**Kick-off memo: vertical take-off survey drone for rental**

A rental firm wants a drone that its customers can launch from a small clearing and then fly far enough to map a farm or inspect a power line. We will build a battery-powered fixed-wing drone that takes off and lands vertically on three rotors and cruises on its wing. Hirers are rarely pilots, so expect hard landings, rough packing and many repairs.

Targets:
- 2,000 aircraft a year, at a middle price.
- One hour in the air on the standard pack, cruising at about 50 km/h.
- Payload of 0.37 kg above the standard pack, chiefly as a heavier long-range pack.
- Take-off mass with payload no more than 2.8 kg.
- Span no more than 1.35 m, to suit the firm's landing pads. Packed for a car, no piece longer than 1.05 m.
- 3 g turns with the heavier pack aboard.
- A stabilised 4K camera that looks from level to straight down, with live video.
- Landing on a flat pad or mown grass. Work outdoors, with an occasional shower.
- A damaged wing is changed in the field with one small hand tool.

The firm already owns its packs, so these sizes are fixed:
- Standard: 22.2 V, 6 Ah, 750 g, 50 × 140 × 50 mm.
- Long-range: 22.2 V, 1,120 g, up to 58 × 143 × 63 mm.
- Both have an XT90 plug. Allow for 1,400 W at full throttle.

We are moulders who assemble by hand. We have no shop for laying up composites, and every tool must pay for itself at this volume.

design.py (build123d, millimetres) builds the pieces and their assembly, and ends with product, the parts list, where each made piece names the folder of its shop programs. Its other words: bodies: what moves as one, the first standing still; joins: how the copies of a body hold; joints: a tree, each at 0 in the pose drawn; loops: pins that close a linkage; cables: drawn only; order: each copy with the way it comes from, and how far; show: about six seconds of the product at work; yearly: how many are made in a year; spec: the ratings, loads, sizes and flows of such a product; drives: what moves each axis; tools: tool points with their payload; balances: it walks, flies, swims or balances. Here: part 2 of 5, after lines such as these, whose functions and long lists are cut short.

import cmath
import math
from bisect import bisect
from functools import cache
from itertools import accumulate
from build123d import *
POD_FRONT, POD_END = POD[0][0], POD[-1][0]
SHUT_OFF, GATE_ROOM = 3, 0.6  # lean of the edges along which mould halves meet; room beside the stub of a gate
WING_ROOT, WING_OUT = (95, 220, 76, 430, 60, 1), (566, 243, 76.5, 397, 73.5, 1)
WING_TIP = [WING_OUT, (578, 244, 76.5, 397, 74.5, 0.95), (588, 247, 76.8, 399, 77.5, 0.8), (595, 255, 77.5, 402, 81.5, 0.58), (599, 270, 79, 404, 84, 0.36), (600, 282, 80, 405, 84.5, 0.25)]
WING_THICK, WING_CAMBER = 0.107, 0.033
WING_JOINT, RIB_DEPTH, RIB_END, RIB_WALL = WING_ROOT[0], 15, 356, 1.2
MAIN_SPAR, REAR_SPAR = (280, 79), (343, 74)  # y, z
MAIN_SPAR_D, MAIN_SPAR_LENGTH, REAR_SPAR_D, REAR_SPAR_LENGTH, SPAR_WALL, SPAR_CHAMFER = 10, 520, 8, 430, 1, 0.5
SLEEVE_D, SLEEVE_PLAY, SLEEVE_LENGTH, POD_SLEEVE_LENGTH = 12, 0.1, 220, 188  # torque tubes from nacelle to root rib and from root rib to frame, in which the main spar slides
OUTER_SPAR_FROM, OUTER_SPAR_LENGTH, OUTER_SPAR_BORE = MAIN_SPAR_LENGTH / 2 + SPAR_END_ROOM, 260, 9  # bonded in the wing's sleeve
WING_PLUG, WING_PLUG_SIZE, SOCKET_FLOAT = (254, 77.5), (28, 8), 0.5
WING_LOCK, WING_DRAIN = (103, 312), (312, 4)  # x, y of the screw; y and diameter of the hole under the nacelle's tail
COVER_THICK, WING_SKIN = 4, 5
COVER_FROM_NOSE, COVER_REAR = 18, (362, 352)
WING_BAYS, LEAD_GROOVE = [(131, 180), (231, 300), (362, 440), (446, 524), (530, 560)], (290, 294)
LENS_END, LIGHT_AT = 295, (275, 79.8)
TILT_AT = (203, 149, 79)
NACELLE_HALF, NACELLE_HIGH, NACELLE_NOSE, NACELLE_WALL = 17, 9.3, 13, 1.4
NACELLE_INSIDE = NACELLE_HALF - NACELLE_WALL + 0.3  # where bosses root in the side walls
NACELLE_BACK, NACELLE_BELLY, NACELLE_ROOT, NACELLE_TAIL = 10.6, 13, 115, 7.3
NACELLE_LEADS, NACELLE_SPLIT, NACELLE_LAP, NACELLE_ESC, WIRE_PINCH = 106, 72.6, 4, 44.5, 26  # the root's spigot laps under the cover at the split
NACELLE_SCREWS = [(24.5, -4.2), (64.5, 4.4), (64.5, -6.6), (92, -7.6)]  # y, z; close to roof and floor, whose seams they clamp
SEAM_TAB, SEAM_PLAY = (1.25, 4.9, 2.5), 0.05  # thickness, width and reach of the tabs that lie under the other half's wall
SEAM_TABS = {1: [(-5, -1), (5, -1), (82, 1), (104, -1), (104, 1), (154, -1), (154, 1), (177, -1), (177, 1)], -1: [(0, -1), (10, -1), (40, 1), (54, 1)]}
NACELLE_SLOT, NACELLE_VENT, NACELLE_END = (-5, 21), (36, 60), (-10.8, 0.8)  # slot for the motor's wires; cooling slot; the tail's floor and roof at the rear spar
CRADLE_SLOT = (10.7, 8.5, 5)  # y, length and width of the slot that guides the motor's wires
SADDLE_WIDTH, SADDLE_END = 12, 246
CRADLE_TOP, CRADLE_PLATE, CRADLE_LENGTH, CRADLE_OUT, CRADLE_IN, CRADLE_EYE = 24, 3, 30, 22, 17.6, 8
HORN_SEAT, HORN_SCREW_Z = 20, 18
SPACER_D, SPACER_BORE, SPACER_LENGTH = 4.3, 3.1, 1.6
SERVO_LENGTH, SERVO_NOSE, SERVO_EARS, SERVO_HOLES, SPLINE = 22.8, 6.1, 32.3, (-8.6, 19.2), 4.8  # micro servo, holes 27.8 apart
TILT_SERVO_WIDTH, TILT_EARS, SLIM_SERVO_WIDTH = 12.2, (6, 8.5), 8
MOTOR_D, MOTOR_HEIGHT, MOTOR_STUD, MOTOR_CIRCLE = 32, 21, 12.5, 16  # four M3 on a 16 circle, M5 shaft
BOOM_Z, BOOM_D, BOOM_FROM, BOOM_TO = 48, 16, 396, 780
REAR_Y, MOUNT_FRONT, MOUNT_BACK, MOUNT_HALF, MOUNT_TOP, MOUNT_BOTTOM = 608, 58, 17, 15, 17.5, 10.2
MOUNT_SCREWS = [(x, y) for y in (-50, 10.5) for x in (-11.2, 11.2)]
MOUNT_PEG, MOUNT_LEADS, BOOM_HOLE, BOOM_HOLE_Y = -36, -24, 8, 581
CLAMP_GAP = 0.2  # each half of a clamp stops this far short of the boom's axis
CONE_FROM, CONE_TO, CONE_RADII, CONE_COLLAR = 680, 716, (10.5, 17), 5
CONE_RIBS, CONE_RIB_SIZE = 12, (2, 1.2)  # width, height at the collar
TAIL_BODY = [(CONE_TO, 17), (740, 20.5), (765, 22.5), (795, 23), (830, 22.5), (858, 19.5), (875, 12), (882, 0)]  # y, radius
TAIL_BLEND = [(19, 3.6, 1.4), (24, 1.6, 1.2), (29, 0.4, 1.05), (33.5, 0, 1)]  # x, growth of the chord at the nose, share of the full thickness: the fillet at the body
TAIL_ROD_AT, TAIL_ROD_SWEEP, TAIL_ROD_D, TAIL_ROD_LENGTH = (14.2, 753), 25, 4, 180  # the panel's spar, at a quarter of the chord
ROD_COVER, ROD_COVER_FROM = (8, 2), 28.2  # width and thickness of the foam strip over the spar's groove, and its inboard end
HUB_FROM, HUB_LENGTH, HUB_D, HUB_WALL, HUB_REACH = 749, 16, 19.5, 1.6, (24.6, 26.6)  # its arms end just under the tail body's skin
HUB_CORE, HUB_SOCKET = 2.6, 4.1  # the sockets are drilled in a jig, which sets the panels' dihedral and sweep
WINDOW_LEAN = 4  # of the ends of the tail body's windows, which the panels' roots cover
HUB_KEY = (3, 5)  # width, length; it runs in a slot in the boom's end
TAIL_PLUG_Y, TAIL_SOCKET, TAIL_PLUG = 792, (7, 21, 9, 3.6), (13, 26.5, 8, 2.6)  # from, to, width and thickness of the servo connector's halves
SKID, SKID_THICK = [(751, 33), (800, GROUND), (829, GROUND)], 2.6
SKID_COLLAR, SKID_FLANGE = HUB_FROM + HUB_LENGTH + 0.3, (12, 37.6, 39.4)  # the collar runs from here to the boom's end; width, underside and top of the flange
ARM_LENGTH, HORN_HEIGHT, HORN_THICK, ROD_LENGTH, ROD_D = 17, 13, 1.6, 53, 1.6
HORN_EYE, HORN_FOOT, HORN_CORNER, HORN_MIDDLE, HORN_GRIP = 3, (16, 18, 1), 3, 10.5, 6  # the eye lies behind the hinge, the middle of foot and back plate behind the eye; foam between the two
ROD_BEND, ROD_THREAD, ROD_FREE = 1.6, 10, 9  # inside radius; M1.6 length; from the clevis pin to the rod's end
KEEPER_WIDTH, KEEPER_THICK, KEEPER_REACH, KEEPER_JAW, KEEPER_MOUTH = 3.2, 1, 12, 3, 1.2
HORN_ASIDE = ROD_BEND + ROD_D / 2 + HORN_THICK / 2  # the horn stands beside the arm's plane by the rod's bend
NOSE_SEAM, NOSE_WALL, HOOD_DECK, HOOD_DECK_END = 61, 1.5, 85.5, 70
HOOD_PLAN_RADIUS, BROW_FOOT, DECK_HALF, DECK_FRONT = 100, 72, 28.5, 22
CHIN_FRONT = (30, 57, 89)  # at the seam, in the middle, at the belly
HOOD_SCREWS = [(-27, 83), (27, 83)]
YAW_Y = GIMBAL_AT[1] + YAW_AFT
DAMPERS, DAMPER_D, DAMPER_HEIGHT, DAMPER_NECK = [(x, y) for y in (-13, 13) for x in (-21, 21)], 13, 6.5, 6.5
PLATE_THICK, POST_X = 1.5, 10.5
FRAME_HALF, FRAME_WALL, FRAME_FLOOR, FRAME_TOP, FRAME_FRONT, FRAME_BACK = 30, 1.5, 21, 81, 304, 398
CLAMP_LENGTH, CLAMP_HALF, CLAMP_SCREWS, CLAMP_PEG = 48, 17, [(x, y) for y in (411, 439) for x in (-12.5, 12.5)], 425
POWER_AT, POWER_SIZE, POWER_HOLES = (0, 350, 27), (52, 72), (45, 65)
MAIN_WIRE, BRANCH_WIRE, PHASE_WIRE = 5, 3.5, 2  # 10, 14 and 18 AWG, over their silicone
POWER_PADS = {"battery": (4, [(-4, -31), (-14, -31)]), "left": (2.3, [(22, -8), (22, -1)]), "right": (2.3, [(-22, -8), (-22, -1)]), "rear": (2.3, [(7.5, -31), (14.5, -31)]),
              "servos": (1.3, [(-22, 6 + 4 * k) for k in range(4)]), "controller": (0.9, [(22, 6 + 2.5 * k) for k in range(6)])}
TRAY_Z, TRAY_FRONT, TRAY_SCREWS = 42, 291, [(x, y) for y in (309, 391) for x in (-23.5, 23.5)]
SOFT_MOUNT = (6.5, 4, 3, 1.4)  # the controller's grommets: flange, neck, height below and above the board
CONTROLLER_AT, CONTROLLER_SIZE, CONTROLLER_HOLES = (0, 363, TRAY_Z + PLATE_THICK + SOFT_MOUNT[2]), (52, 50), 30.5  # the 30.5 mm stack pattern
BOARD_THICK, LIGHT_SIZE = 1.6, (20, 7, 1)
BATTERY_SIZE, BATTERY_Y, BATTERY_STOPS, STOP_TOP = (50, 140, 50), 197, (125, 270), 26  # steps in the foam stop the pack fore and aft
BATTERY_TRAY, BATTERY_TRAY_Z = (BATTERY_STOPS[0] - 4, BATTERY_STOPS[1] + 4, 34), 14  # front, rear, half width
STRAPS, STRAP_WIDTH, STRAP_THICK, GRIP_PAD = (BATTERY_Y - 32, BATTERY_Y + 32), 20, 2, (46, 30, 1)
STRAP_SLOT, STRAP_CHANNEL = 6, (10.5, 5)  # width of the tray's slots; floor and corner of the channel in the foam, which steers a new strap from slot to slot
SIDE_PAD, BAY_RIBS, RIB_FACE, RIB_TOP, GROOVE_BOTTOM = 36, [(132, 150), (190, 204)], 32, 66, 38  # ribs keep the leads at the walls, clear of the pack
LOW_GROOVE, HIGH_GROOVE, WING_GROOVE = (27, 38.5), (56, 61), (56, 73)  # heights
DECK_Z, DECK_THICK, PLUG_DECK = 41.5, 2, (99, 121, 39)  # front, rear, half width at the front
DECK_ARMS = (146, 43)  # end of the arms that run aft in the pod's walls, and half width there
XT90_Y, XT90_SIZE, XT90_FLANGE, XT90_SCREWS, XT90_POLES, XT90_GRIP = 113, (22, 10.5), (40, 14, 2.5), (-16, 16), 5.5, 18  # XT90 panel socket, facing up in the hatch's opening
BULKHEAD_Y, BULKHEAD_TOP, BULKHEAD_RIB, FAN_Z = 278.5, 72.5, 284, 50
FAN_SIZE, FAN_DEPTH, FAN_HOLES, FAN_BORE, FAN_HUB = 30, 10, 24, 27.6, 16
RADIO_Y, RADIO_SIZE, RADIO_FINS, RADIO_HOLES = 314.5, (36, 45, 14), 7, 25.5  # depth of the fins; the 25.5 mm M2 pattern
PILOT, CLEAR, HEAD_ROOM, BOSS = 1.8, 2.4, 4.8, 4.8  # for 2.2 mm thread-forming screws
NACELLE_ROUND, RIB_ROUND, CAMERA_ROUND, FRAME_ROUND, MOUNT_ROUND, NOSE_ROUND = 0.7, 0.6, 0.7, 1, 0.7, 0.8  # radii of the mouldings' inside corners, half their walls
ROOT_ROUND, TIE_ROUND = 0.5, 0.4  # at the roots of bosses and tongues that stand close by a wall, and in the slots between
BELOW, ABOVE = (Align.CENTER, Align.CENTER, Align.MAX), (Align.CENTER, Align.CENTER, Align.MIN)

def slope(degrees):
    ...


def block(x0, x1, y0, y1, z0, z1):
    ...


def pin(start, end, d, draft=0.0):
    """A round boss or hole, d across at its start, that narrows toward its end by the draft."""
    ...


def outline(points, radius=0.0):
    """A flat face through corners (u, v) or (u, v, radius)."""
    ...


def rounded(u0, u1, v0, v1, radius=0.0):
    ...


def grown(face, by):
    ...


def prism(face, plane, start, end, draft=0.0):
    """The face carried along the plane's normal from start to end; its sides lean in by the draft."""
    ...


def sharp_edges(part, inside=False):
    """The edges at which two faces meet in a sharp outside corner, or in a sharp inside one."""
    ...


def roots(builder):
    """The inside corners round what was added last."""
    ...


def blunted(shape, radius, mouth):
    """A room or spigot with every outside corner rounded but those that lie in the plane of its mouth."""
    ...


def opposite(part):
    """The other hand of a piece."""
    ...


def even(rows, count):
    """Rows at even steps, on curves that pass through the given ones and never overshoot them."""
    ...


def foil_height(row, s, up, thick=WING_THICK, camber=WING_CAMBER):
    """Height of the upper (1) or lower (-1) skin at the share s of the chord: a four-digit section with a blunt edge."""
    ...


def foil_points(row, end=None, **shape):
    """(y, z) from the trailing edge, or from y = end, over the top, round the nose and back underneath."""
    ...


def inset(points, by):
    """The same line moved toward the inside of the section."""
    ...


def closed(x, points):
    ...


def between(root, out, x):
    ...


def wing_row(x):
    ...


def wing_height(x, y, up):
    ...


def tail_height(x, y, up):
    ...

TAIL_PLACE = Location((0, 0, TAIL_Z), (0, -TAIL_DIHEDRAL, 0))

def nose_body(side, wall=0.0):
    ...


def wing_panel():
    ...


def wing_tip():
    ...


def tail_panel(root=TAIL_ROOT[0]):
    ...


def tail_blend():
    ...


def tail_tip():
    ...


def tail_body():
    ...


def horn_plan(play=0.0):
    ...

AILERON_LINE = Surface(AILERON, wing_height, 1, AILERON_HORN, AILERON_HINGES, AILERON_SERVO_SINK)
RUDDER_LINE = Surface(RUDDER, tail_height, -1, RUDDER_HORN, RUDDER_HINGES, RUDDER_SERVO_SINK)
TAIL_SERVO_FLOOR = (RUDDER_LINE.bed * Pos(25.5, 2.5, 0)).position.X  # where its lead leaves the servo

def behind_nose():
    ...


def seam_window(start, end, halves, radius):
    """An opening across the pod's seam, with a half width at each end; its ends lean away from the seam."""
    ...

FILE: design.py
def make_boom_cap():
    length = CLAMP_LENGTH - 2
    with BuildPart() as cap:
        with BuildSketch(Plane.XZ):
            Circle(BOOM_D / 2 + 1.5)
            with Locations((0, CLAMP_GAP + 1.1)):
                Rectangle(2 * CLAMP_HALF, 2.2)
            Circle(BOOM_D / 2, mode=Mode.SUBTRACT)
            split(bisect_by=Plane.XZ.offset(-CLAMP_GAP), keep=Keep.BOTTOM)
        extrude(amount=length / 2, both=True)
        add(pin((0, 0, BOOM_D / 2 + 1), (0, 0, BOOM_D / 2 - 1.5), 3))  # clocks the boom; with the cap off, the boom draws out aft
        with Locations(*[(x, y - CLAMP_PEG) for x, y in CLAMP_SCREWS]):
            Cylinder(1.6, 10, mode=Mode.SUBTRACT)
    return cap.part


def controller_screws():
    return [(CONTROLLER_AT[0] + i * CONTROLLER_HOLES / 2, CONTROLLER_AT[1] + j * CONTROLLER_HOLES / 2) for j in (-1, 1) for i in (-1, 1)]


def radio_screws():
    return [(i * RADIO_HOLES / 2, RADIO_Y + j * RADIO_HOLES / 2) for j in (-1, 1) for i in (-1, 1)]


def make_avionics_tray():
    x, y = TRAY_SCREWS[-1]
    with BuildPart() as tray:
        with BuildSketch():
            add(outline([(-x - 3, TRAY_FRONT), (x + 3, TRAY_FRONT), (x + 3, y + 3), (13, y + 3), (13, y - 7), (-13, y - 7), (-13, y + 3), (-x - 3, y + 3)], 2))
            with Locations(CONTROLLER_AT[:2]):
                RectangleRounded(19, 30, 4, mode=Mode.SUBTRACT)
            with Locations(*TRAY_SCREWS, *radio_screws()):
                Circle(CLEAR / 2, mode=Mode.SUBTRACT)
            with Locations(*controller_screws()):
                Circle(1.6, mode=Mode.SUBTRACT)
        extrude(amount=PLATE_THICK)
    return tray.part


def make_battery_tray():
    front, rear, half = BATTERY_TRAY
    with BuildPart() as tray:
        with BuildSketch():
            add(rounded(-half, half, front, rear, 5))
            with Locations(*[(x * (BATTERY_SIZE[0] + STRAP_SLOT - 0.4) / 2, y) for y in STRAPS for x in (-1, 1)]):
                RectangleRounded(STRAP_SLOT, STRAP_WIDTH + 2, 1, mode=Mode.SUBTRACT)
            with Locations((0, BATTERY_Y)):  # the grip pads lie on whole sheet
                with GridLocations(0, 58, 1, 3):
                    RectangleRounded(48, 22, 6, mode=Mode.SUBTRACT)
        extrude(amount=PLATE_THICK)
    return tray.part


def make_plug_deck():
    """Carries the battery socket. Its front edge and two arms lie in a slot in the foam, ahead of the socket and behind it."""
    (front, rear, half), (arm_end, arm_half) = PLUG_DECK, DECK_ARMS
    side = [(half, front), (arm_half, arm_end), (SIDE_PAD, arm_end), (SIDE_PAD, rear)]
    with BuildPart() as deck:
        with BuildSketch():
            add(outline([*side, *((-x, y) for x, y in side[::-1])], 3))
            with Locations((0, XT90_Y)):
                RectangleRounded(XT90_SIZE[0] + 0.4, XT90_SIZE[1] + 0.4, 1.5, mode=Mode.SUBTRACT)
                with Locations(*[(x, 0) for x in XT90_SCREWS]):
                    Circle(1.6, mode=Mode.SUBTRACT)
        extrude(amount=DECK_THICK)
    return deck.part


def fan_screws():
    return [(i * FAN_HOLES / 2, j * FAN_HOLES / 2) for j in (-1, 1) for i in (-1, 1)]


def make_fan_bulkhead():
    """Parts the battery bay from the avionics bay, so that the fan draws fresh air from the nose. Its slots keep fingers out of the blades."""
    tab, shoulder = (LOW_GROOVE[1] + 1, WING_GROOVE[0] - 1), BULKHEAD_TOP - 7
    side = [(RIB_FACE, STOP_TOP), (RIB_FACE, tab[0]), (GROOVE_BOTTOM + 1, tab[0]), (GROOVE_BOTTOM + 1, tab[1]), (RIB_FACE, tab[1]), (RIB_FACE, shoulder),
            (FRAME_HALF - 2, shoulder), (FRAME_HALF - 2, BULKHEAD_TOP)]
    with BuildPart() as bulkhead:
        with BuildSketch():
            add(outline([*side, *((-x, z) for x, z in side[::-1])], 1.5))
            with Locations((0, FAN_Z)):
                RectangleRounded(8, FAN_BORE - 1, 2, mode=Mode.SUBTRACT)
                with GridLocations(19, 0, 2, 1):
                    RectangleRounded(7.5, 17, 2, mode=Mode.SUBTRACT)
                with Locations(*fan_screws()):
                    Circle(1.6, mode=Mode.SUBTRACT)
        extrude(amount=PLATE_THICK)
    return bulkhead.part


def bare_board(size, pattern, hole):
    with BuildPart() as board:
        with BuildSketch():
            RectangleRounded(*size, 2)
            with GridLocations(*pattern, 2, 2):
                Circle(hole / 2, mode=Mode.SUBTRACT)
        extrude(amount=BOARD_THICK)
    return board.part


def make_power_board():
    with BuildPart() as board:
        add(bare_board(POWER_SIZE, POWER_HOLES, CLEAR))
        for hole, pads in POWER_PADS.values():
            with Locations(*pads):
                Hole(hole / 2)
    return board.part


def make_flight_controller():
    return bare_board(CONTROLLER_SIZE, (CONTROLLER_HOLES, CONTROLLER_HOLES), SOFT_MOUNT[1])


def make_light_board():
    with BuildPart() as board:
        Box(*LIGHT_SIZE, align=ABOVE)
    return board.part


# ================================================================ wing
def wing_under(up, by):
    """All that lies below the upper (1) or lower (-1) skin shifted up by so much."""
    def wire(x):
        row = wing_row(x)
        points = [Vector(x, row[1] + s * (row[3] - row[1]), foil_height(row, s, up) + by) for s in (0.04, 0.08, 0.14, 0.22, 0.32, 0.45, 0.6, 0.8)]
        corners = [points[-1], Vector(x, points[-1].Y, 40), Vector(x, points[0].Y, 40), points[0]]
        return Wire([Edge.make_spline(points), *(Edge.make_line(a, b) for a, b in zip(corners, corners[1:]))])
    return Solid.make_loft([wire(WING_JOINT), wire(WING_OUT[0] + 5)], ruled=True)


def cover_plan(less=0.0):
    x0, x1 = WING_JOINT + RIB_DEPTH - 1 + 1.1 * bool(less), WING_OUT[0] - 0.5
    return grown(outline([(x0, wing_row(x0)[1] + COVER_FROM_NOSE), (x1, wing_row(x1)[1] + COVER_FROM_NOSE), (x1, COVER_REAR[1]), (x0, COVER_REAR[0])]), -less)


def nacelle_notch():
    x, y, _ = TILT_AT
    return block(x - NACELLE_HALF - 0.05, x + NACELLE_HALF + 0.05, 200, y + NACELLE_ROOT + 0.1, 40, 110)


def nacelle_bed():
    """The room for the nacelle's tail, open toward the wing's cover."""
    x, y, z = TILT_AT
    (end, top), *roof = [(y + u + 0.3, z + v) for u, v, _ in nacelle_tail()[3:]]
    side = outline([(y + NACELLE_ROOT, 50), (end, 50), (end, top, 4), *roof, (y + NACELLE_ROOT, roof[-1][1])])
    return prism(side, Plane.YZ, x - NACELLE_HALF - 0.05, x + NACELLE_HALF + 0.05)


def spar_groove(spar, d, to):
    y, z = spar
    return prism(outline([(y - d / 2, 50), (y + d / 2, 50), (y + d / 2, z + d / 2, d / 2 - 0.05), (y - d / 2, z + d / 2, d / 2 - 0.05)]), Plane.YZ, WING_JOINT, to)


def lens_corner(back=0.0):
    x = WING_OUT[0]
    return prism(outline([(x - 0.5, 200), (x + 50, 200), (x + 50, LENS_END - 3 - back), (x - 0.5, LENS_END - back)]), Plane.XY, 40, 110)


@cache
def make_wing_left():
    x, y, z = TILT_AT
    rib, spar_y, sleeve_end, spar_end = WING_JOINT + RIB_DEPTH, MAIN_SPAR[0], WING_JOINT + SLEEVE_LENGTH + 1, OUTER_SPAR_FROM + OUTER_SPAR_LENGTH + 1
    nose = lambda u: wing_row(u)[1] + COVER_FROM_NOSE + 6
    rear = lambda u: 354 - (u - rib) * 0.06
    bays = [[(a, nose(a) if a > spar_end else LEAD_GROOVE[0]), (b, nose(b) if a > spar_end else LEAD_GROOVE[0]), (b, rear(b)), (a, rear(a))] for a, b in WING_BAYS]
    with BuildPart() as wing:
        add([wing_panel(), wing_tip()])
        add([block(0, rib, 100, RIB_END + GATE_ROOM, 0, 120), nacelle_notch(), lens_corner(), AILERON_LINE.notch()], mode=Mode.SUBTRACT)
        add(wing_under(-1, COVER_THICK) & prism(cover_plan(), Plane.XY, 45, 100), mode=Mode.SUBTRACT)
        roof = wing_under(1, -WING_SKIN)
        add([roof & prism(outline(b, 5), Plane.XY, 45, 100) for b in bays], mode=Mode.SUBTRACT)
        add(roof & prism(outline([(rib - 1, nose(rib) - 3), (x, nose(x)), (x, spar_y - 10), (rib - 1, spar_y - 10)]), Plane.XY, 45, 100), mode=Mode.SUBTRACT)  # leads to the nacelle
        add(nacelle_bed(), mode=Mode.SUBTRACT)
        add([spar_groove(MAIN_SPAR, SLEEVE_D + 0.1, sleeve_end), spar_groove(MAIN_SPAR, MAIN_SPAR_D + 0.1, spar_end), spar_groove(REAR_SPAR, REAR_SPAR_D + 0.1, x)], mode=Mode.SUBTRACT)
        add([block(rib + 6, WING_BAYS[-1][0] + 6, *LEAD_GROOVE, 50, 81), block(rib + 6, rib + 16, spar_y - 12, LEAD_GROOVE[0] + 1, 50, 75),
             block(WING_BAYS[-1][1] - 6, WING_OUT[0] + 1, LIGHT_AT[0] - 2, LIGHT_AT[0] + 2, 50, 81)], mode=Mode.SUBTRACT)
        add([*AILERON_LINE.servo_pocket(), AILERON_LINE.bed * block(-50, -20, -3, 3, -20, 4), *AILERON_LINE.hinge_slits(-1), *AILERON_LINE.knuckle_room()], mode=Mode.SUBTRACT)
    return wing.part


def make_wing_right():
    return opposite(make_wing_left())


@cache
def make_wing_cover_left():
    y, z = MAIN_SPAR
    with BuildPart() as cover:
        add(wing_panel())
        add(wing_under(-1, COVER_THICK) & prism(cover_plan(0.1), Plane.XY, 45, 100), mode=Mode.INTERSECT)
        add([nacelle_notch(), *AILERON_LINE.servo_pocket(), Pos(TILT_AT) * nacelle_drain()], mode=Mode.SUBTRACT)
        add(Pos(TILT_AT) * prism(nacelle_side(), Plane.YZ, -NACELLE_HALF - 0.05, NACELLE_HALF + 0.05), mode=Mode.SUBTRACT)  # beds for the nacelle's tail and the outer spar
        add(block(OUTER_SPAR_FROM, OUTER_SPAR_FROM + OUTER_SPAR_LENGTH + 1, y - MAIN_SPAR_D / 2, y + MAIN_SPAR_D / 2, z - MAIN_SPAR_D / 2 - 0.05, z), mode=Mode.SUBTRACT)
    return cover.part


def make_wing_cover_right():
    return opposite(make_wing_cover_left())


def control_surface(panel, line):
    with BuildPart() as surface:
        add(panel)
        add(line.blank(), mode=Mode.INTERSECT)
        add([line.horn_pad(), *line.hinge_pads()])
        add([*line.hinge_slits(1), *line.knuckle_room(), *line.horn_seat()], mode=Mode.SUBTRACT)
    return surface.part


@cache
def make_aileron_left():
    return control_surface(wing_panel(), AILERON_LINE)


def make_aileron_right():
    return opposite(make_aileron_left())


def lens_room():
    rows = [between(WING_ROOT, WING_OUT, WING_OUT[0] - 3), *even(WING_TIP, 9)[1:-2]]
    wires = []
    for x, nose_y, nose_z, tail_y, tail_z, share in rows:
        row = (x - 1.3, nose_y + 2.2, nose_z, tail_y, tail_z, share)
        wires.append(closed(row[0], foil_points(row, LENS_END + 10, thick=WING_THICK - 3.7 / ((tail_y - nose_y) * share))))
    return Solid.make_loft(wires)


@cache
def make_light_lens_left():
    with BuildPart() as lens:
        add([wing_panel(), wing_tip()])
        add(lens_corner(), mode=Mode.INTERSECT)
        add(lens_room(), mode=Mode.SUBTRACT)
    return lens.part


def make_light_lens_right():
    return opposite(make_light_lens_left())


def rib_cup(way, wall=0.0):
    """A root rib's outside or, with a wall, its room; way is 1 for the wing's rib and -1 for the pod's."""
    rim, web = WING_JOINT - way * bool(wall) * 0.5, WING_JOINT + way * (RIB_DEPTH - wall)
    row = wing_row(WING_JOINT)
    return Solid.make_loft([closed(x, inset(foil_points(row, RIB_END - wall - draft), wall + draft)) for x, draft in ((rim, 0), (web, 0.2))], ruled=True)


def lock_tongue():
    """Height of the face on which the pod rib's tongue meets the wing rib's pad."""
    return wing_height(WING_JOINT, WING_LOCK[1], -1) + 3


def lock_hole(way):
    x, y, z = *WING_LOCK, lock_tongue()
    return [pin((x, y, z - 40), (x, y, z + 0.5), 3.6), pin((x, y, z - 40), (x, y, z - 2.2), 6.4)] if way > 0 else [pin((x, y, z - 40), (x, y, z + 6), 4)]


def spar_slot(at, *stations):
    """A slot for the rear spar, which takes up the spars' spacing; each station is x and the play there."""
    halves = [(x, REAR_SPAR_D / 2 + play) for x, play in stations]
    return Solid.make_loft([Plane.YZ.offset(x) * Pos(at) * rounded(-half - 0.3, half + 0.3, -half, half, half - 0.3).outer_wire() for x, half in halves], ruled=True)


def root_rib(way):
    """The wing's rib (1) is bonded on the wing's sleeve and slides on the rear spar. The pod's (-1) is bonded on the pod's sleeve, with the rear spar in its slot to set the incidence."""
    web, mouth = WING_JOINT + way * RIB_DEPTH, WING_JOINT + way * 0.3
    (plug_y, plug_z), (plug_w, plug_h), play = WING_PLUG, WING_PLUG_SIZE, 0.1 if way > 0 else SOCKET_FLOAT
    lock_y, lock_z, lean, (rear_y, rear_z) = WING_LOCK[1], lock_tongue(), slope(0.6), REAR_SPAR
    with BuildPart() as rib:
        add(rib_cup(way))
        add(rib_cup(way, RIB_WALL), mode=Mode.SUBTRACT)
        add([pin((web - way * 0.5, *at), (mouth, *at), d, 1) for at, d in ((MAIN_SPAR, SLEEVE_D + 3.6), (REAR_SPAR, REAR_SPAR_D + (6 if way > 0 else 3.8)))])
        if way > 0:
            tie = outline([(rear_y - 3, rear_z), (rear_y + 5, rear_z), (rear_y + 5, rear_z + 7.3), (rear_y - 3, rear_z + 8.7)])  # from the rear seat to the rim
            add(prism(tie, Plane.YZ, web - 0.5, mouth + 0.2, 0.6))
            top = lock_z + (web - 0.5 - WING_LOCK[0]) * lean
            add(prism(rounded(lock_y - 6, lock_y + 6, top - 2.4, top), Plane.YZ, web - 0.5, mouth, 0.6))
        fillet([edge for edge in sharp_edges(rib.solid(), inside=True) if abs((edge @ 0.5).X - WING_JOINT) > 1], RIB_ROUND)
        if way < 0:
            low = lock_z + (web + 0.5 - WING_LOCK[0]) * lean
            add(prism(rounded(lock_y - 5, lock_y + 5, low, low + 4.45), Plane.YZ, web + 0.5, WING_LOCK[0] + 4.8, 0.6))
            fillet(roots(rib), ROOT_ROUND)
        add([pin((WING_JOINT, *MAIN_SPAR), (web + way, *MAIN_SPAR), SLEEVE_D + 0.35, 0.5), pin((WING_JOINT, *MAIN_SPAR), (WING_JOINT + way * 1.5, *MAIN_SPAR), SLEEVE_D + 1.7, 25)], mode=Mode.SUBTRACT)
        add(block(web - 3, web + 3, plug_y - plug_w / 2 - play, plug_y + plug_w / 2 + play, plug_z - plug_h / 2 - play, plug_z + plug_h / 2 + play), mode=Mode.SUBTRACT)
        if way > 0:
            add(spar_slot(REAR_SPAR, (WING_JOINT, 1.7), (WING_JOINT + 4, 0.18), (web + 1, 0.06)), mode=Mode.SUBTRACT)  # its mouth finds the spar with the wing twisted 2 degrees
        else:
            add(spar_slot(REAR_SPAR, (WING_JOINT, 0.7), (WING_JOINT - 1.2, 0.19), (web - 1, 0.05)), mode=Mode.SUBTRACT)
        add(lock_hole(way), mode=Mode.SUBTRACT)
    return rib.part


@cache
def make_pod_rib_left():
    return root_rib(-1)


def make_pod_rib_right():
    return opposite(make_pod_rib_left())


@cache
def make_wing_rib_left():
    return root_rib(1)


def make_wing_rib_right():
    return opposite(make_wing_rib_left())


def horn_pilot():
    top = HORN_FOOT[2] / 2 + HORN_GRIP
    return pin((0, HORN_MIDDLE, top), (0, HORN_MIDDLE, 0.2), PILOT + 0.05, 0.5)


def make_control_horn():
    """Its boss passes through the foam; the back plate is screwed down on it."""
    wide, long, thick = HORN_FOOT
    with BuildPart() as horn:
        with BuildSketch(Plane.YZ):
            add(outline([(2.5, 0), (-4.5, -HORN_HEIGHT - 2.4, 2), (2.4, -HORN_HEIGHT - 2.4, 2), (HORN_MIDDLE + 3, 0)]))
            with Locations((0, -HORN_HEIGHT)):
                Circle(ROD_D / 2 + 0.05, mode=Mode.SUBTRACT)
        extrude(amount=HORN_THICK / 2, both=True)
        edge = rounded(HORN_MIDDLE - long / 2, HORN_MIDDLE + long / 2, -thick / 2 - 0.15, thick / 2)
        foot = prism(edge, Plane.YZ, 0, wide / 2, 0.55) & Pos(0, HORN_MIDDLE) * prism(horn_plan(), Plane.XY, -2, 2)
        add([foot, foot.mirror(Plane.YZ), pin((0, HORN_MIDDLE, 0), (0, HORN_MIDDLE, thick / 2 + HORN_GRIP), BOSS)])
        add(horn_pilot(), mode=Mode.SUBTRACT)
    return horn.part


def make_horn_plate():
    with BuildPart() as plate:
        with BuildSketch():
            add(horn_plan())
            Circle(CLEAR / 2, mode=Mode.SUBTRACT)
        extrude(amount=HORN_FOOT[2])
    return plate.part


KEEPER_AT = HORN_ASIDE + HORN_THICK / 2 + 0.2
ROD_TAIL = KEEPER_AT + KEEPER_THICK + 1


def make_pushrod():
    """Its bent end lies in the horn behind a keeper; turning the clevis on its M1.6 end sets neutral."""
    with BuildPart() as rod:
        with BuildLine() as path:
            FilletPolyline((0, ROD_FREE), (0, ROD_LENGTH), (ROD_TAIL, ROD_LENGTH), radius=ROD_BEND + ROD_D / 2)
        with BuildSketch(Plane((0, ROD_FREE, 0), z_dir=(0, 1, 0))):
            Circle(ROD_D / 2)
        sweep(path=path.wire())
    return rod.part


def make_rod_keeper():
    """Its eye slips over the rod's bent end behind the horn, and its jaws spring over the shank."""
    jaw, tip, half = ROD_LENGTH - KEEPER_REACH, -ROD_D, KEEPER_WIDTH / 2
    with BuildPart() as keeper:
        with BuildSketch(Plane.YZ.offset(KEEPER_AT)):
            add(outline([(jaw, -half), (ROD_LENGTH + 2, -half, 1), (ROD_LENGTH + 2, half, 1), (jaw, half)]))
            with Locations((ROD_LENGTH, 0)):
                Circle(ROD_D / 2 + 0.05, mode=Mode.SUBTRACT)
        extrude(amount=KEEPER_THICK)
        with BuildSketch(Plane.XZ.offset(-jaw)):
            for way_up in (1, -1):
                add(outline([(x, way_up * z) for x, z in ((tip, half), (tip, ROD_D / 2 + 0.2), (tip + 0.7, KEEPER_MOUTH / 2), (KEEPER_AT, KEEPER_MOUTH / 2), (KEEPER_AT, half))][::way_up]))
            Circle(ROD_D / 2 - 0.04, mode=Mode.SUBTRACT)
        extrude(amount=KEEPER_JAW, dir=AFT)
    return keeper.part


# ================================================================ nacelles
NACELLE_SPARS = [(y - TILT_AT[1], z - TILT_AT[2]) for y, z in (MAIN_SPAR, REAR_SPAR)]


def nacelle_tail():
    """The part inside the wing. It grips both spars, which take the rotor's moment as a couple."""
    ((main, _), (rear, _)), (floor, roof) = NACELLE_SPARS, NACELLE_END
    return [(main + 9, -NACELLE_TAIL, 20), (rear - 6, floor, 20), (rear + 7.5, floor, 4.5), (rear + 7.5, roof, 4.5), (rear - 6, roof, 10), (main + 9, NACELLE_TAIL, 20)]


def nacelle_side():
    return outline([(-NACELLE_NOSE, -NACELLE_HIGH, 3), (40, -NACELLE_HIGH, 40), (78, -NACELLE_BELLY, 40), (NACELLE_ROOT, -NACELLE_BELLY, 2.2), (NACELLE_ROOT, -NACELLE_TAIL, 0.6),
                    *nacelle_tail(), (NACELLE_ROOT, NACELLE_TAIL, 0.6), (NACELLE_ROOT, NACELLE_BACK, 2.2), (90, NACELLE_BACK, 40), (60, NACELLE_HIGH, 40), (-NACELLE_NOSE, NACELLE_HIGH, 3)])


def saddle(way):
    """The flange that hugs the wing's leading edge."""
    x, y, z = TILT_AT
    row = wing_row(x + way * NACELLE_HALF - (way < 0) * SADDLE_WIDTH)
    wires = []
    for out, draft in ((NACELLE_HALF - 0.5, 0), (NACELLE_HALF + SADDLE_WIDTH, 0.15)):
        skin = [(u - y, v - z) for u, v in foil_points(row, SADDLE_END - draft)]
        inner, outer = (Edge.make_spline([Vector(way * out, *p) for p in inset(skin, -by)], parameters=list(range(len(skin)))) for by in (0.05 + draft, 1.55 - draft))
        wires.append(Wire([inner, Edge.make_line(inner @ 1, outer @ 1), outer, Edge.make_line(outer @ 0, inner @ 0)]))
    return Solid.make_loft(wires, ruled=True)


def nacelle_notches():
    """On the seam: the slot for the motor's wires above, a cooling slot below."""
    return [prism(seam_window(*NACELLE_SLOT, (3.5, 3.5), 1), Plane.XY, 0, 50), prism(seam_window(*NACELLE_VENT, (1.5, 1.5), 1), Plane.XY, -50, -1)]

def nacelle_drain():
    y, d = WING_DRAIN
    return pin((0, y - TILT_AT[1], -50), (0, y - TILT_AT[1], -4), d)


def nacelle_between(start, end, less=0.0):
    return (grown(nacelle_side(), -less) & rounded(start, end, -30, 30)).faces()[0]


def seam_tabs(way, start, end):
    """Ribs that run on across the seam. Those of body and cover mesh like fingers, which keys the halves against sliding."""
    (thick, wide, reach), tabs = SEAM_TAB, []
    for y, up in ((y, up) for y, up in SEAM_TABS[way] if start < y < end):
        strip = lambda outer, inner, half: ((grown(nacelle_side(), -outer) - grown(nacelle_side(), -inner)) & rounded(y - half, y + half, min(0, up * 30) - 2, max(0, up * 30) - 2)).faces()[0]
        tabs += [prism(strip(0.7, NACELLE_WALL + thick + 0.25, wide / 2 + 0.2), Plane.YZ, way * NACELLE_INSIDE, 0, 0.6),
                 prism(strip(NACELLE_WALL + SEAM_PLAY, NACELLE_WALL + SEAM_PLAY + thick, wide / 2 - 0.1), Plane.YZ, 0, -way * reach)]
    return tabs


def screw_tie(way, y, z):
    """Ties a screw to roof or floor: a rib outboard (1), a tower round its head inboard (-1)."""
    up, half = 1 if z > 0 else -1, 0.75 if way > 0 else 3.9
    tie = outline([(y - half, z - up * half, half - 0.1), (y + half, z - up * half, half - 0.1), (y + half, up * 20), (y - half, up * 20)][::up])
    return prism(tie, Plane.YZ, way * NACELLE_INSIDE, 0, 0.6)


def nacelle_hollow(way, start, end):
    return prism(nacelle_between(start, end, NACELLE_WALL), Plane.YZ, 0, way * (NACELLE_HALF - NACELLE_WALL), 0.6)


def screw_boss(y, z):
    """An outboard boss with its rib, rounded into the walls round it."""
    boss = Pos(0, y, z) * Rot(180 if z > 0 else 0, 0, 0) * pin((NACELLE_INSIDE, 0, 0), (-1, 0, 0), BOSS + 0.35, 0.6)
    with BuildPart() as room:
        add(nacelle_hollow(1, y - 8, y + 8))
        add([screw_tie(1, y, z), boss], mode=Mode.SUBTRACT)
    return [prism(nacelle_between(y - 4, y + 4, 0.7), Plane.YZ, 0, NACELLE_INSIDE) - blunted(room.part, TIE_ROUND, Plane.YZ), boss]


def nacelle_room(way, start, end):
    with BuildPart() as room:
        add(nacelle_hollow(way, start + NACELLE_WALL, NACELLE_SPARS[1][0] - 5.5 if way > 0 else end + 5))  # outboard, the rear spar ends in a blind socket
        if way < 0:
            add([screw_tie(way, y, z) for y, z in NACELLE_SCREWS if start < y < end], mode=Mode.SUBTRACT)
        if start < WIRE_PINCH:  # a rib pinches the motor's wires under the roof
            pinch = rounded(WIRE_PINCH - 0.75, WIRE_PINCH + 0.75, 1.8, NACELLE_HIGH - NACELLE_WALL - PHASE_WIRE + 0.15)
            add(prism(pinch, Plane.YZ, way * NACELLE_INSIDE, 0, 0.6), mode=Mode.SUBTRACT)
    return blunted(room.part, NACELLE_ROUND, Plane.YZ)


def nacelle_shell(way, start, end):
    """The outboard (1) or inboard (-1) side of a nacelle between two stations, with its seam and the bosses for its screws."""
    (main, rear), wall = NACELLE_SPARS, way * NACELLE_INSIDE
    with BuildPart() as shell:
        add(prism(nacelle_between(start, end), Plane.YZ, 0, way * NACELLE_HALF, 0.6))
        add(nacelle_room(way, start, end), mode=Mode.SUBTRACT)
        for tab in seam_tabs(way, start, end):
            add(tab)
        if end > main[0]:
            add([saddle(way), pin((wall, *main), (wall - way * 3.3, *main), SLEEVE_D + 3) & block(-20, 20, 0, end, 0.7 - NACELLE_TAIL, NACELLE_TAIL - 0.7)])
            mouth, end_wall = (0, NACELLE_HALF - NACELLE_WALL) if way > 0 else (-NACELLE_HALF, -NACELLE_HALF + 2)
            add([pin((0, *main), (way * 20, *main), SLEEVE_D + 0.38, 0.5), nacelle_drain()], mode=Mode.SUBTRACT)
            add(spar_slot(rear, (mouth, 0.6), (mouth + 0.6, 0.19 if way > 0 else 0.08), (end_wall, 0.05)), mode=Mode.SUBTRACT)
            add(pin((0, sum(LEAD_GROOVE) / 2 - TILT_AT[1], -2), (way * 20, sum(LEAD_GROOVE) / 2 - TILT_AT[1], -2), 6), mode=Mode.SUBTRACT)  # leads to the aileron servo and the light
        if start < NACELLE_SLOT[0]:
            add(nacelle_notches(), mode=Mode.SUBTRACT)
        for y, z in ((y, z) for y, z in NACELLE_SCREWS if start < y < end):
            if way > 0:
                add(screw_boss(y, z))
                add(pin((-1, y, z), (9, y, z), PILOT + 0.08, 0.5), mode=Mode.SUBTRACT)
            else:
                add([pin((-18, y, z), (-2.8, y, z), HEAD_ROOM + 0.3, 0.6), pin((-4, y, z), (0, y, z), CLEAR), pin((-1, y, z), (1, y, z), BOSS + 0.2)], mode=Mode.SUBTRACT)
    return shell.part


@cache
def make_nacelle_body_left():
    """The outboard half, which carries the tilt servo and the speed controller."""
    with BuildPart() as body:
        add(nacelle_shell(1, -50, 250))
        add([pin((NACELLE_INSIDE, y, 0), (TILT_EARS[1], y, 0), BOSS, 0.6) for y in SERVO_HOLES])
        add(block(TILT_EARS[1] + 2.5, NACELLE_INSIDE, -NACELLE_NOSE + 1, SERVO_HOLES[0] - 1.5, -0.8, 0.8))
        add([pin((TILT_EARS[1], y, 0), (TILT_EARS[1] + 6.5, y, 0), PILOT + 0.05, 0.5) for y in SERVO_HOLES], mode=Mode.SUBTRACT)
        add(pin((NACELLE_INSIDE - 2, 0, 0), (20, 0, 0), 11.8), mode=Mode.SUBTRACT)
    return body.part


def make_nacelle_body_right():
    return opposite(make_nacelle_body_left())


def nacelle_cover_reach():
    """All ahead of the cover's open rear end, which leans for the mould's halves to shut on."""
    return prism(rounded(-60, NACELLE_SPLIT - 0.1, -50, 50), Plane.YZ, 0, -50, SHUT_OFF)


@cache
def make_nacelle_cover_left():
    """Carries the pivot. It ends ahead of the wing, so that it comes off for the servo with the nacelle in place."""
    with BuildPart() as cover:
        add(nacelle_shell(-1, -50, NACELLE_SPLIT))
        add(nacelle_cover_reach(), mode=Mode.INTERSECT)
        add(pin((-NACELLE_INSIDE, 0, 0), (-10.6, 0, 0), 7.6, 0.6))
        fillet(roots(cover), NACELLE_ROUND)
        add([pin((-20, 0, 0), (-12.5, 0, 0), 4), pin((-20, 0, 0), (0, 0, 0), 3.3)], mode=Mode.SUBTRACT)
    return cover.part


def make_nacelle_cover_right():
    return opposite(make_nacelle_cover_left())


@cache
def make_nacelle_root_left():
    """The inboard half behind the cover. It is bonded to the body and into the wing, and its spigot laps under the cover."""
    front, back, inside = NACELLE_SPLIT - NACELLE_LAP, NACELLE_SPLIT + NACELLE_WALL, NACELLE_WALL + SEAM_PLAY
    with BuildPart() as root:
        add(nacelle_shell(-1, NACELLE_SPLIT + 0.1, 250))
        add(blunted(prism(nacelle_between(front, back, inside), Plane.YZ, 0, inside - NACELLE_HALF, 0.6), NACELLE_ROUND, Plane.YZ))
        hollow = prism(nacelle_between(front + NACELLE_WALL, back + 2, inside + NACELLE_WALL), Plane.YZ, 0, inside + NACELLE_WALL - NACELLE_HALF, 0.6)
        add(blunted(hollow, NACELLE_ROUND, Plane.YZ), mode=Mode.SUBTRACT)
        add(prism(rounded(NACELLE_LEADS - 6.5, NACELLE_LEADS + 6.5, -6, 5, 3), Plane.YZ, -20, 0), mode=Mode.SUBTRACT)
    return root.part


def make_nacelle_root_right():
    return opposite(make_nacelle_root_left())


def tilt_horn_shape(play=0.0):
    with BuildSketch() as shape:
        with Locations((0, HORN_SCREW_Z / 2 - 0.3)):
            SlotOverall(HORN_SCREW_Z + 7.6 + 2 * play, 7 + 2 * play, rotation=90)
    return shape.sketch.face()


def cradle_holes(way):
    """Outboard (1): the horn's recess and its screw's pilot. Inboard (-1): the pivot bearing's seat."""
    if way > 0:
        return [prism(tilt_horn_shape(0.05), Plane.YZ, HORN_SEAT, 60), pin((HORN_SEAT + 1, 0, HORN_SCREW_Z), (12.9, 0, HORN_SCREW_Z), PILOT + 0.07, 0.5)]
    return [pin((-NACELLE_HALF - SPACER_LENGTH, 0, 0), (-60, 0, 0), 7.1), pin((-NACELLE_HALF, 0, 0), (-60, 0, 0), 5.8)]


def motor_screws():
    return [(i * MOTOR_CIRCLE / 8 ** 0.5, j * MOTOR_CIRCLE / 8 ** 0.5) for j in (-1, 1) for i in (-1, 1)]


def make_tilt_cradle():
    under, low, half = CRADLE_TOP - CRADLE_PLATE, -CRADLE_EYE - 1, CRADLE_LENGTH / 2
    with BuildPart() as cradle:
        with BuildSketch(Plane.XZ):
            add(outline([(-CRADLE_OUT, CRADLE_TOP), (-CRADLE_OUT + 0.4, low), (-CRADLE_IN - 0.35, low), (-CRADLE_IN, under, 1), (CRADLE_IN, under, 1),
                         (CRADLE_IN + 0.35, low), (CRADLE_OUT - 0.4, low), (CRADLE_OUT, CRADLE_TOP)]))
        extrude(amount=half, both=True)
        with BuildSketch(Plane.YZ):
            add(outline([(-half, CRADLE_TOP + 1), (-half, under), (-7, -CRADLE_EYE, 7), (7, -CRADLE_EYE, 7), (half, under), (half, CRADLE_TOP + 1)]))
        extrude(amount=30, both=True, mode=Mode.INTERSECT)
        for way in (1, -1):  # knees; the outboard one takes the horn's screw
            add(prism(outline([(-2.4, under + 1), (-2.2, HORN_SCREW_Z - 2.2, 2), (2.2, HORN_SCREW_Z - 2.2, 2), (2.4, under + 1)]), Plane.YZ, way * 12, way * (CRADLE_IN + 1)))
        add(prism(outline([(-3.8, -20), (3.8, -20), (3.55, 3.55, 3.4), (-3.55, 3.55, 3.4)]), Plane.YZ, 15, 30), mode=Mode.SUBTRACT)  # fork that drops over the spline
        add([*cradle_holes(1), *cradle_holes(-1)], mode=Mode.SUBTRACT)
        with Locations((0, 0, CRADLE_TOP)):
            Hole(3.5, CRADLE_PLATE + 1)
            with Locations(*motor_screws()):
                Hole(1.65, CRADLE_PLATE + 1)
        with BuildSketch(Plane.XY.offset(CRADLE_TOP)):
            with Locations((0, CRADLE_SLOT[0]), (0, -CRADLE_SLOT[0])):  # one cradle serves both sides
                SlotOverall(*CRADLE_SLOT[1:])
        extrude(amount=-CRADLE_PLATE - 1, mode=Mode.SUBTRACT)
    return cradle.part


def make_pivot_spacer():
    with BuildPart() as spacer:
        Cylinder(SPACER_D / 2, SPACER_LENGTH, align=ABOVE)
        Cylinder(SPACER_BORE / 2, 10, mode=Mode.SUBTRACT)
    return spacer.part


# ================================================================ boom and tail
def mount_bore():
    return pin((0, -MOUNT_FRONT - 40, 0), (0, MOUNT_BACK + 40, 0), BOOM_D)


def mount_half(way):
    """The rear motor mount above (1) or below (-1) the boom."""
    plan = rounded(-MOUNT_HALF, MOUNT_HALF, -MOUNT_FRONT, MOUNT_BACK, 4)
    seam, top = way * CLAMP_GAP, MOUNT_TOP if way > 0 else -MOUNT_BOTTOM
    roof = top - way * 1.6
    with BuildPart() as room:
        add(prism(grown(plan, -1.4), Plane.XY, seam, roof, 0.7))
        for y in {y for _, y in MOUNT_SCREWS}:  # saddles that grip the boom
            add(prism(rounded(-MOUNT_HALF + 0.8, MOUNT_HALF - 0.8, y - 0.75, y + 0.75), Plane.XY, roof + way * 0.5, seam, 0.6), mode=Mode.SUBTRACT)
        add([pin((x, y, roof + way * 0.5), (x, y, seam), 5.9 if way > 0 else 6.8, 0.6) for x, y in MOUNT_SCREWS], mode=Mode.SUBTRACT)
    with BuildPart() as half:
        add(prism(plan, Plane.XY, seam, top, 0.7))
        add([blunted(cell, MOUNT_ROUND, Plane.XY.offset(seam)) for cell in room.solids()], mode=Mode.SUBTRACT)
        if way > 0:
            add(pin((0, 0, roof + 0.5), (0, 0, top - CRADLE_PLATE), 23))
            add([pin((x, y, seam), (x, y, 8), PILOT + 0.08, 0.5) for x, y in MOUNT_SCREWS], mode=Mode.SUBTRACT)
            add([pin((0, 0, 9), (0, 0, 30), 7), pin((0, MOUNT_LEADS, 9), (0, MOUNT_LEADS, 30), 7), *(pin((x, y, 9), (x, y, 30), 3.3) for x, y in motor_screws())], mode=Mode.SUBTRACT)
        else:
            add([pin((x, y, top), (x, y, -3), HEAD_ROOM - 0.1, 0.6) for x, y in MOUNT_SCREWS], mode=Mode.SUBTRACT)
            add([pin((x, y, top), (x, y, 1), CLEAR) for x, y in MOUNT_SCREWS], mode=Mode.SUBTRACT)
        add(mount_bore(), mode=Mode.SUBTRACT)
        if way < 0:
            add(pin((0, MOUNT_PEG, roof - 0.5), (0, MOUNT_PEG, -6.5), 3))  # clocks the mount on the boom
    return half.part


def make_rear_mount_top():
    return mount_half(1)


def make_rear_mount_bottom():
    return mount_half(-1)


def make_tail_cone():
    (small, large), length, bore, (rib_width, rib_height) = CONE_RADII, CONE_TO - CONE_FROM, BOOM_D / 2 + 0.05, CONE_RIB_SIZE
    seat = CONE_COLLAR + 3
    step = small + (large - small) * 3 / (length - CONE_COLLAR) - 1.2
    with BuildPart() as cone:
        with BuildSketch(Plane.XZ):
            Polygon((bore + 0.3, 0), (small - 0.1, 0), (small, CONE_COLLAR), (large, length), (large - 1.2, length), (step, seat), (bore + 0.08, seat), (bore, 0.3), align=None)
        revolve(axis=Axis.Z)
        rib = prism(outline([(small - 0.4, CONE_COLLAR + 0.5), (small + rib_height + 0.4, CONE_COLLAR + 1.5), (large - 0.5, length - 2), (large - 1.1, length - 2)]), Plane.XZ, -rib_width, rib_width)
        rib &= prism(outline([(-rib_width * 0.35, 0), (rib_width * 0.35, 0), (rib_width * 0.6, length), (-rib_width * 0.6, length)]), Plane.YZ, 0, large)  # draft
        with PolarLocations(0, CONE_RIBS, 180 / CONE_RIBS):
            add(rib)
    return cone.part


TAIL_ROD_PLACE = Plane(TAIL_ROD_AT, z_dir=Vector(1, 0).rotate(Axis.Z, TAIL_ROD_SWEEP)).location
ALONG_BOOM = Plane((0, 0, 0), x_dir=(1, 0, 0), z_dir=(0, -1, 0))


def tail_rod_room(d):
    return TAIL_ROD_PLACE * pin((0, 0, 0), (0, 0, TAIL_ROD_LENGTH), d)


def rod_cover_place():
    """The strip's middle plane, which follows the panel's inner skin over the spar."""
    spots = [(TAIL_ROD_PLACE * Pos(0, 0, s)).position for s in (0, TAIL_ROD_LENGTH)]
    root, tip = (Vector(p.X, p.Y, tail_height(p.X, p.Y, 1) - ROD_COVER[1] / 2) for p in spots)
    return Plane(root, tip - root, (tip - root).cross(Vector(0, 0, 1).cross(tip - root))).location


def rod_cover_corners():
    half, sweep = ROD_COVER[0] / 2, slope(TAIL_ROD_SWEEP)
    start = round((ROD_COVER_FROM - TAIL_ROD_AT[0]) * math.hypot(1, sweep), 1)
    return [(start - half * sweep, -half), (TAIL_ROD_LENGTH + 4, -half), (TAIL_ROD_LENGTH + 4, half), (start + half * sweep, half)]


def make_rod_cover():
    with BuildPart() as strip:
        extrude(outline(rod_cover_corners()), amount=ROD_COVER[1] / 2, both=True)
    return strip.part


def rod_groove():
    """Open to the panel's inner face; the spar and its cover are bonded in once the foam has shrunk."""
    (wide, thick), half = ROD_COVER, TAIL_ROD_D / 2 + 0.05
    trough = outline([(-half, -half, half - 0.05), (half, -half, half - 0.05), (half, 20), (-half, 20)])
    return [Pos(TAIL_ROD_AT) * Rot(0, 0, TAIL_ROD_SWEEP) * prism(trough, Plane.YZ, 0, TAIL_ROD_LENGTH + 1),
            rod_cover_place() * block(0, TAIL_ROD_LENGTH + 4.2, -wide / 2 - 0.1, wide / 2 + 0.1, -thick / 2, 20)]


def hub_arm():
    """In the left panel's frame: a box round the spar's socket, cored from the front by a slot narrower than the spar."""
    half, (low, high), (x, y), sweep = TAIL_ROD_D / 2 + HUB_WALL, HUB_REACH, TAIL_ROD_AT, slope(TAIL_ROD_SWEEP)
    beside = lambda u, by: (u, y + (u - x) * sweep + by * half * math.hypot(1, sweep))
    with BuildPart() as arm:
        add(prism(outline([(8, -half), (low, -half), (high, half), (8, half)]), ALONG_BOOM, -HUB_FROM, -HUB_FROM - HUB_LENGTH, 0.6))
        add(prism(outline([beside(0, 1), beside(40, 1), (40, 800), (0, 800)]), Plane.XY, -10, 10), mode=Mode.SUBTRACT)
        core = prism(rounded(x, low - HUB_WALL, -HUB_CORE / 2, HUB_CORE / 2, 0.8), ALONG_BOOM, -HUB_FROM, -HUB_FROM - HUB_LENGTH, 0.6)
        add(core & prism(outline([(0, 700), (40, 700), beside(40, 0.2), beside(0, 0.2)]), Plane.XY, -10, 10), mode=Mode.SUBTRACT)
    return arm.part


def tail_hub_moulding():
    (key_width, key_length), end = HUB_KEY, HUB_FROM + HUB_LENGTH
    with BuildPart() as hub:
        add(TAIL_PLACE * hub_arm())
        add(pin((0, HUB_FROM, BOOM_Z), (0, end, BOOM_Z), HUB_D, 0.6) & block(0, 20, 0, 900, 0, 100))
        mirror(about=Plane.YZ)
        add([pin((0, HUB_FROM, BOOM_Z), (0, end + 1, BOOM_Z), BOOM_D + 0.38, 0.5), pin((0, HUB_FROM, BOOM_Z), (0, HUB_FROM + 1, BOOM_Z), BOOM_D + 1.2, 30)], mode=Mode.SUBTRACT)
        add(block(-key_width / 2, key_width / 2, end - key_length, end, BOOM_Z - BOOM_D / 2 - 0.8, BOOM_Z - BOOM_D / 2 + 1.2))  # sets the tail level, and stops at the slot's end
    return hub.part


def make_tail_hub():
    with BuildPart() as hub:
        add(tail_hub_moulding())
        socket = TAIL_PLACE * tail_rod_room(HUB_SOCKET).fuse(TAIL_ROD_PLACE * Solid.make_cone(HUB_SOCKET / 2, 0, HUB_SOCKET * 0.3, -Plane.XY))
        add([socket, socket.mirror(Plane.YZ)], mode=Mode.SUBTRACT)
    return hub.part


def skid_shape():
    (_, nose_z), (rear, _), top = SKID[0], SKID[2], SKID_FLANGE[2] - 0.3
    return outline([SKID[0], (*SKID[1], 2), (*SKID[2], 1.5), (rear, top), (SKID_COLLAR, top), (SKID_COLLAR, nose_z)])


def skid_collar(play=0.0):
    """Its section: round above the boom, and tapering to the flange below."""
    wide, under, _ = SKID_FLANGE
    side = [(wide / 2 + play, under + 0.06 - play), (HUB_D / 2 - 0.4 + play, BOOM_Z - 2)]
    with BuildSketch() as collar:
        with Locations((0, BOOM_Z)):
            Circle(HUB_D / 2 + play)
        Polygon((0, under - play), *side, *((-x, z) for x, z in side[::-1]), align=None)
    return collar.sketch.face()


def skid_bore():
    key = block(-HUB_KEY[0] / 2, HUB_KEY[0] / 2, SKID_COLLAR + 2, BOOM_TO + 1, 0, BOOM_Z - BOOM_D / 2 + 1.2)  # runs in the boom's slot behind the hub's
    start = (0, SKID_COLLAR, BOOM_Z)
    return pin(start, (0, BOOM_TO, BOOM_Z), BOOM_D + 0.36, 0.5).fuse(pin(start, (0, SKID_COLLAR + 1, BOOM_Z), BOOM_D + 1.2, 30)) - key


def make_skid():
    """A keyed collar ties the blade to the boom, and a flange stiffens its upper edge."""
    (wide, under, top), half, end = SKID_FLANGE, SKID_THICK / 2, SKID[2][0] - 2
    whole = lambda side: outline([*side, *((-x, v) for x, v in side[::-1] if x)])
    plan = lambda front, rear: prism(whole([(half, front), (15, front + 0.15), (15, rear - 0.15), (half, rear)]), Plane.XY, 0, 70)  # draft of the ends
    with BuildPart() as skid:
        with BuildSketch(Plane.YZ):
            add(skid_shape())
        extrude(amount=half, both=True)
        chamfer([e for e in skid.edges().filter_by(Plane.YZ) if e.bounding_box().min.Z < SKID[0][1] - 1], 0.5)
        add(prism(skid_collar(), ALONG_BOOM, 1 - SKID_COLLAR, -1 - BOOM_TO) & plan(SKID_COLLAR, BOOM_TO))
        add(prism(whole([(0, under), (wide / 2, under + 0.06), (wide / 2, top - 0.06), (0, top)]), ALONG_BOOM, 1 - BOOM_TO, -1 - end) & plan(SKID_COLLAR, end))
        add(skid_bore(), mode=Mode.SUBTRACT)
    return skid.part


def tail_openings():
    return [pin((0, CONE_TO - 5, BOOM_Z), (0, BOOM_TO + 1, BOOM_Z), BOOM_D + 0.1), prism(grown(outline([*SKID, (SKID[2][0], BOOM_Z), (SKID[0][0], BOOM_Z)]), 0.05), Plane.YZ, -1, SKID_THICK / 2)]


def tail_window(half, front, rear, skin):
    """An opening in the tail body under the left panel's root, twice half thick; skin is where its upper side meets the skin.
    It draws toward the seam, and its ends lean for the mould's halves to shut on."""
    spots = [(TAIL_PLACE * Pos(x, 0, z)).position for x, z in ((4, -half), (35, -half), (35, half), (skin, half))]
    spread = lambda x: (max(r for _, r in TAIL_BODY) - x) * slope(WINDOW_LEAN)
    with BuildPart() as window:
        add(prism(outline([(-1, spots[0].Z - 0.1), *((p.X, p.Z) for p in spots), (-1, spots[-1].Z + 0.3)]), ALONG_BOOM, 5 - front, -5 - rear))
        with BuildSketch():
            Polygon((-2, front - spread(-2)), (40, front - spread(40)), (40, rear + spread(40)), (-2, rear + spread(-2)), align=None)
        extrude(amount=2 * BOOM_Z, mode=Mode.INTERSECT)
    return window.part


def tail_windows():
    """For the hub's arm and for the servo's connector."""
    *_, wide, thick = TAIL_SOCKET
    return [tail_window(TAIL_ROD_D / 2 + HUB_WALL + 0.05, HUB_FROM - 0.1, HUB_FROM + HUB_LENGTH + 0.1, 26), tail_window(thick / 2, TAIL_PLUG_Y - wide / 2 - 0.1, TAIL_PLUG_Y + wide / 2 + 0.1, 26)]


@cache
def make_tail_body_left():
    with BuildPart() as half:
        add(tail_body())
        add(block(0, 50, 700, 900, 0, 100), mode=Mode.INTERSECT)
        add([*tail_openings(), *tail_windows()], mode=Mode.SUBTRACT)
        add(pin((0, HUB_FROM - 0.1, BOOM_Z), (0, HUB_FROM + HUB_LENGTH + 0.1, BOOM_Z), HUB_D + 2 * GATE_ROOM), mode=Mode.SUBTRACT)
        add([prism(skid_collar(GATE_ROOM), ALONG_BOOM, -HUB_FROM - HUB_LENGTH, -BOOM_TO) & block(-20, 20, 0, 900, SKID_FLANGE[1], 100),
             block(-1, SKID_FLANGE[0] / 2 + 0.1, BOOM_TO - 1, SKID[2][0] + GATE_ROOM, SKID_FLANGE[1], BOOM_Z)], mode=Mode.SUBTRACT)
        add(pin((0, BOOM_TO - 4, BOOM_Z + 2), (0, 858, BOOM_Z + 2), 26, 1), mode=Mode.SUBTRACT)  # room for the slack of the servo leads
    return half.part


def make_tail_body_right():
    return opposite(make_tail_body_left())


@cache
def make_tail_panel_left():
    (_, _, wide, thick), plug_end = TAIL_SOCKET, TAIL_PLUG[1]
    with BuildPart() as panel:
        add([tail_blend(), tail_panel(TAIL_BLEND[-1][0]), tail_tip()])
        add(TAIL_PLACE.inverse() * tail_body(), mode=Mode.SUBTRACT)
        add([RUDDER_LINE.notch(), *RUDDER_LINE.servo_pocket(), *RUDDER_LINE.hinge_slits(-1), *RUDDER_LINE.knuckle_room(), *rod_groove()], mode=Mode.SUBTRACT)
        add([block(20, plug_end + 1.5, TAIL_PLUG_Y - wide / 2, TAIL_PLUG_Y + wide / 2, -20, thick / 2),
             block(20, TAIL_SERVO_FLOOR + 1, TAIL_PLUG_Y - 1.3, TAIL_PLUG_Y + 1.3, -20, thick / 2)], mode=Mode.SUBTRACT)  # the way of the servo's plug and lead to the root
    return panel.part


def make_tail_panel_right():
    return opposite(make_tail_panel_left())


@cache
def make_ruddervator_left():
    return control_surface(tail_panel(), RUDDER_LINE)


def make_ruddervator_right():
    return opposite(make_ruddervator_left())


# ================================================================ nose and gimbal
def nose_plan(less=0.0):
    """All that lies behind the pod's front face, starting so much ahead of it."""
    return prism(behind_nose(), Plane.YZ, -60, 60).moved(Pos(0, -less, 0))


def nose_notch():
    return prism(outline([(-8, NOSE_SEAM - 5, 2), (8, NOSE_SEAM - 5, 2), (9, NOSE_SEAM), (8, NOSE_SEAM + 7, 2), (-8, NOSE_SEAM + 7, 2), (-9, NOSE_SEAM)]), Plane.XZ, -POD_FRONT - 40, -POD_FRONT + 4)


def hood_body(wall=0.0):
    """The hood with its flat deck for the dampers or, with a wall, the room under it."""
    with BuildPart() as body:
        add(nose_body(1, wall))
        add(prism(outline([(-10, HOOD_DECK - wall), (HOOD_DECK_END + wall / 2, HOOD_DECK - wall), (HOOD_DECK_END + 16 + wall / 2, HOOD_DECK + 10 - wall), (-10, HOOD_DECK + 10)]),
                  Plane.YZ, -50, 50), mode=Mode.SUBTRACT)
        add(prism(rounded(-DECK_HALF - 1 + wall, DECK_HALF + 1 - wall, DECK_FRONT - 1 + wall, HOOD_DECK_END - 4 - wall, 8 - wall), Plane.XY, HOOD_DECK - 12, HOOD_DECK - wall, 5))
        add(nose_plan(wall), mode=Mode.SUBTRACT)
    return body.part


def hood_plan():
    """The brow's arc, seen from above."""
    return pin((0, HOOD_PLAN_RADIUS + 1, NOSE_SEAM - 5), (0, HOOD_PLAN_RADIUS + 1, 100), 2 * (HOOD_PLAN_RADIUS + 2.1), SHUT_OFF)


def make_nose_hood():
    with BuildPart() as hood:
        add(hood_body())
        brow = block(-50, 50, -10, DECK_FRONT, BROW_FOOT, HOOD_DECK) - Pos(0, NOSE_WALL) * hood_plan()  # a fascia across the top of the arch
        add(hood_body(NOSE_WALL) - brow, mode=Mode.SUBTRACT)
        add(hood_plan(), mode=Mode.INTERSECT)
        behind_brow, *_, at_back_wall = sharp_edges(hood.solid(), inside=True).sort_by(Axis.Y)
        fillet([behind_brow, at_back_wall], NOSE_ROUND)
        add([pin((u, v, HOOD_DECK + 2), (u, v, NOSE_SEAM - 1), BOSS + 0.55, 0.6) & hood_body(NOSE_WALL / 2).fuse(block(-40, 40, 70, 90, 50, NOSE_SEAM + 5)) for u, v in HOOD_SCREWS])
        fillet(roots(hood), NOSE_ROUND)
        add([pin((u, v, NOSE_SEAM - 1), (u, v, NOSE_SEAM + 9), PILOT + 0.08, 0.5) for u, v in HOOD_SCREWS], mode=Mode.SUBTRACT)
        add(nose_notch(), mode=Mode.SUBTRACT)
        with BuildSketch(Plane.XY.offset(HOOD_DECK - 3)):
            with Locations((0, YAW_Y)):
                SlotOverall(2 * POST_X + 10, 13)
                with Locations(*DAMPERS):
                    Circle(DAMPER_NECK / 2)
        extrude(amount=5, mode=Mode.SUBTRACT)
    return hood.part


def chin_mouth():
    top, middle, bottom = CHIN_FRONT
    return prism(outline([(-10, NOSE_SEAM + 5), (-10, -5), (bottom, -5), (middle + 2, 22, 25), (middle, NOSE_SEAM - 3, 20), (top, NOSE_SEAM - 2), (top - 0.1, NOSE_SEAM + 5)]), Plane.YZ, -60, 60)
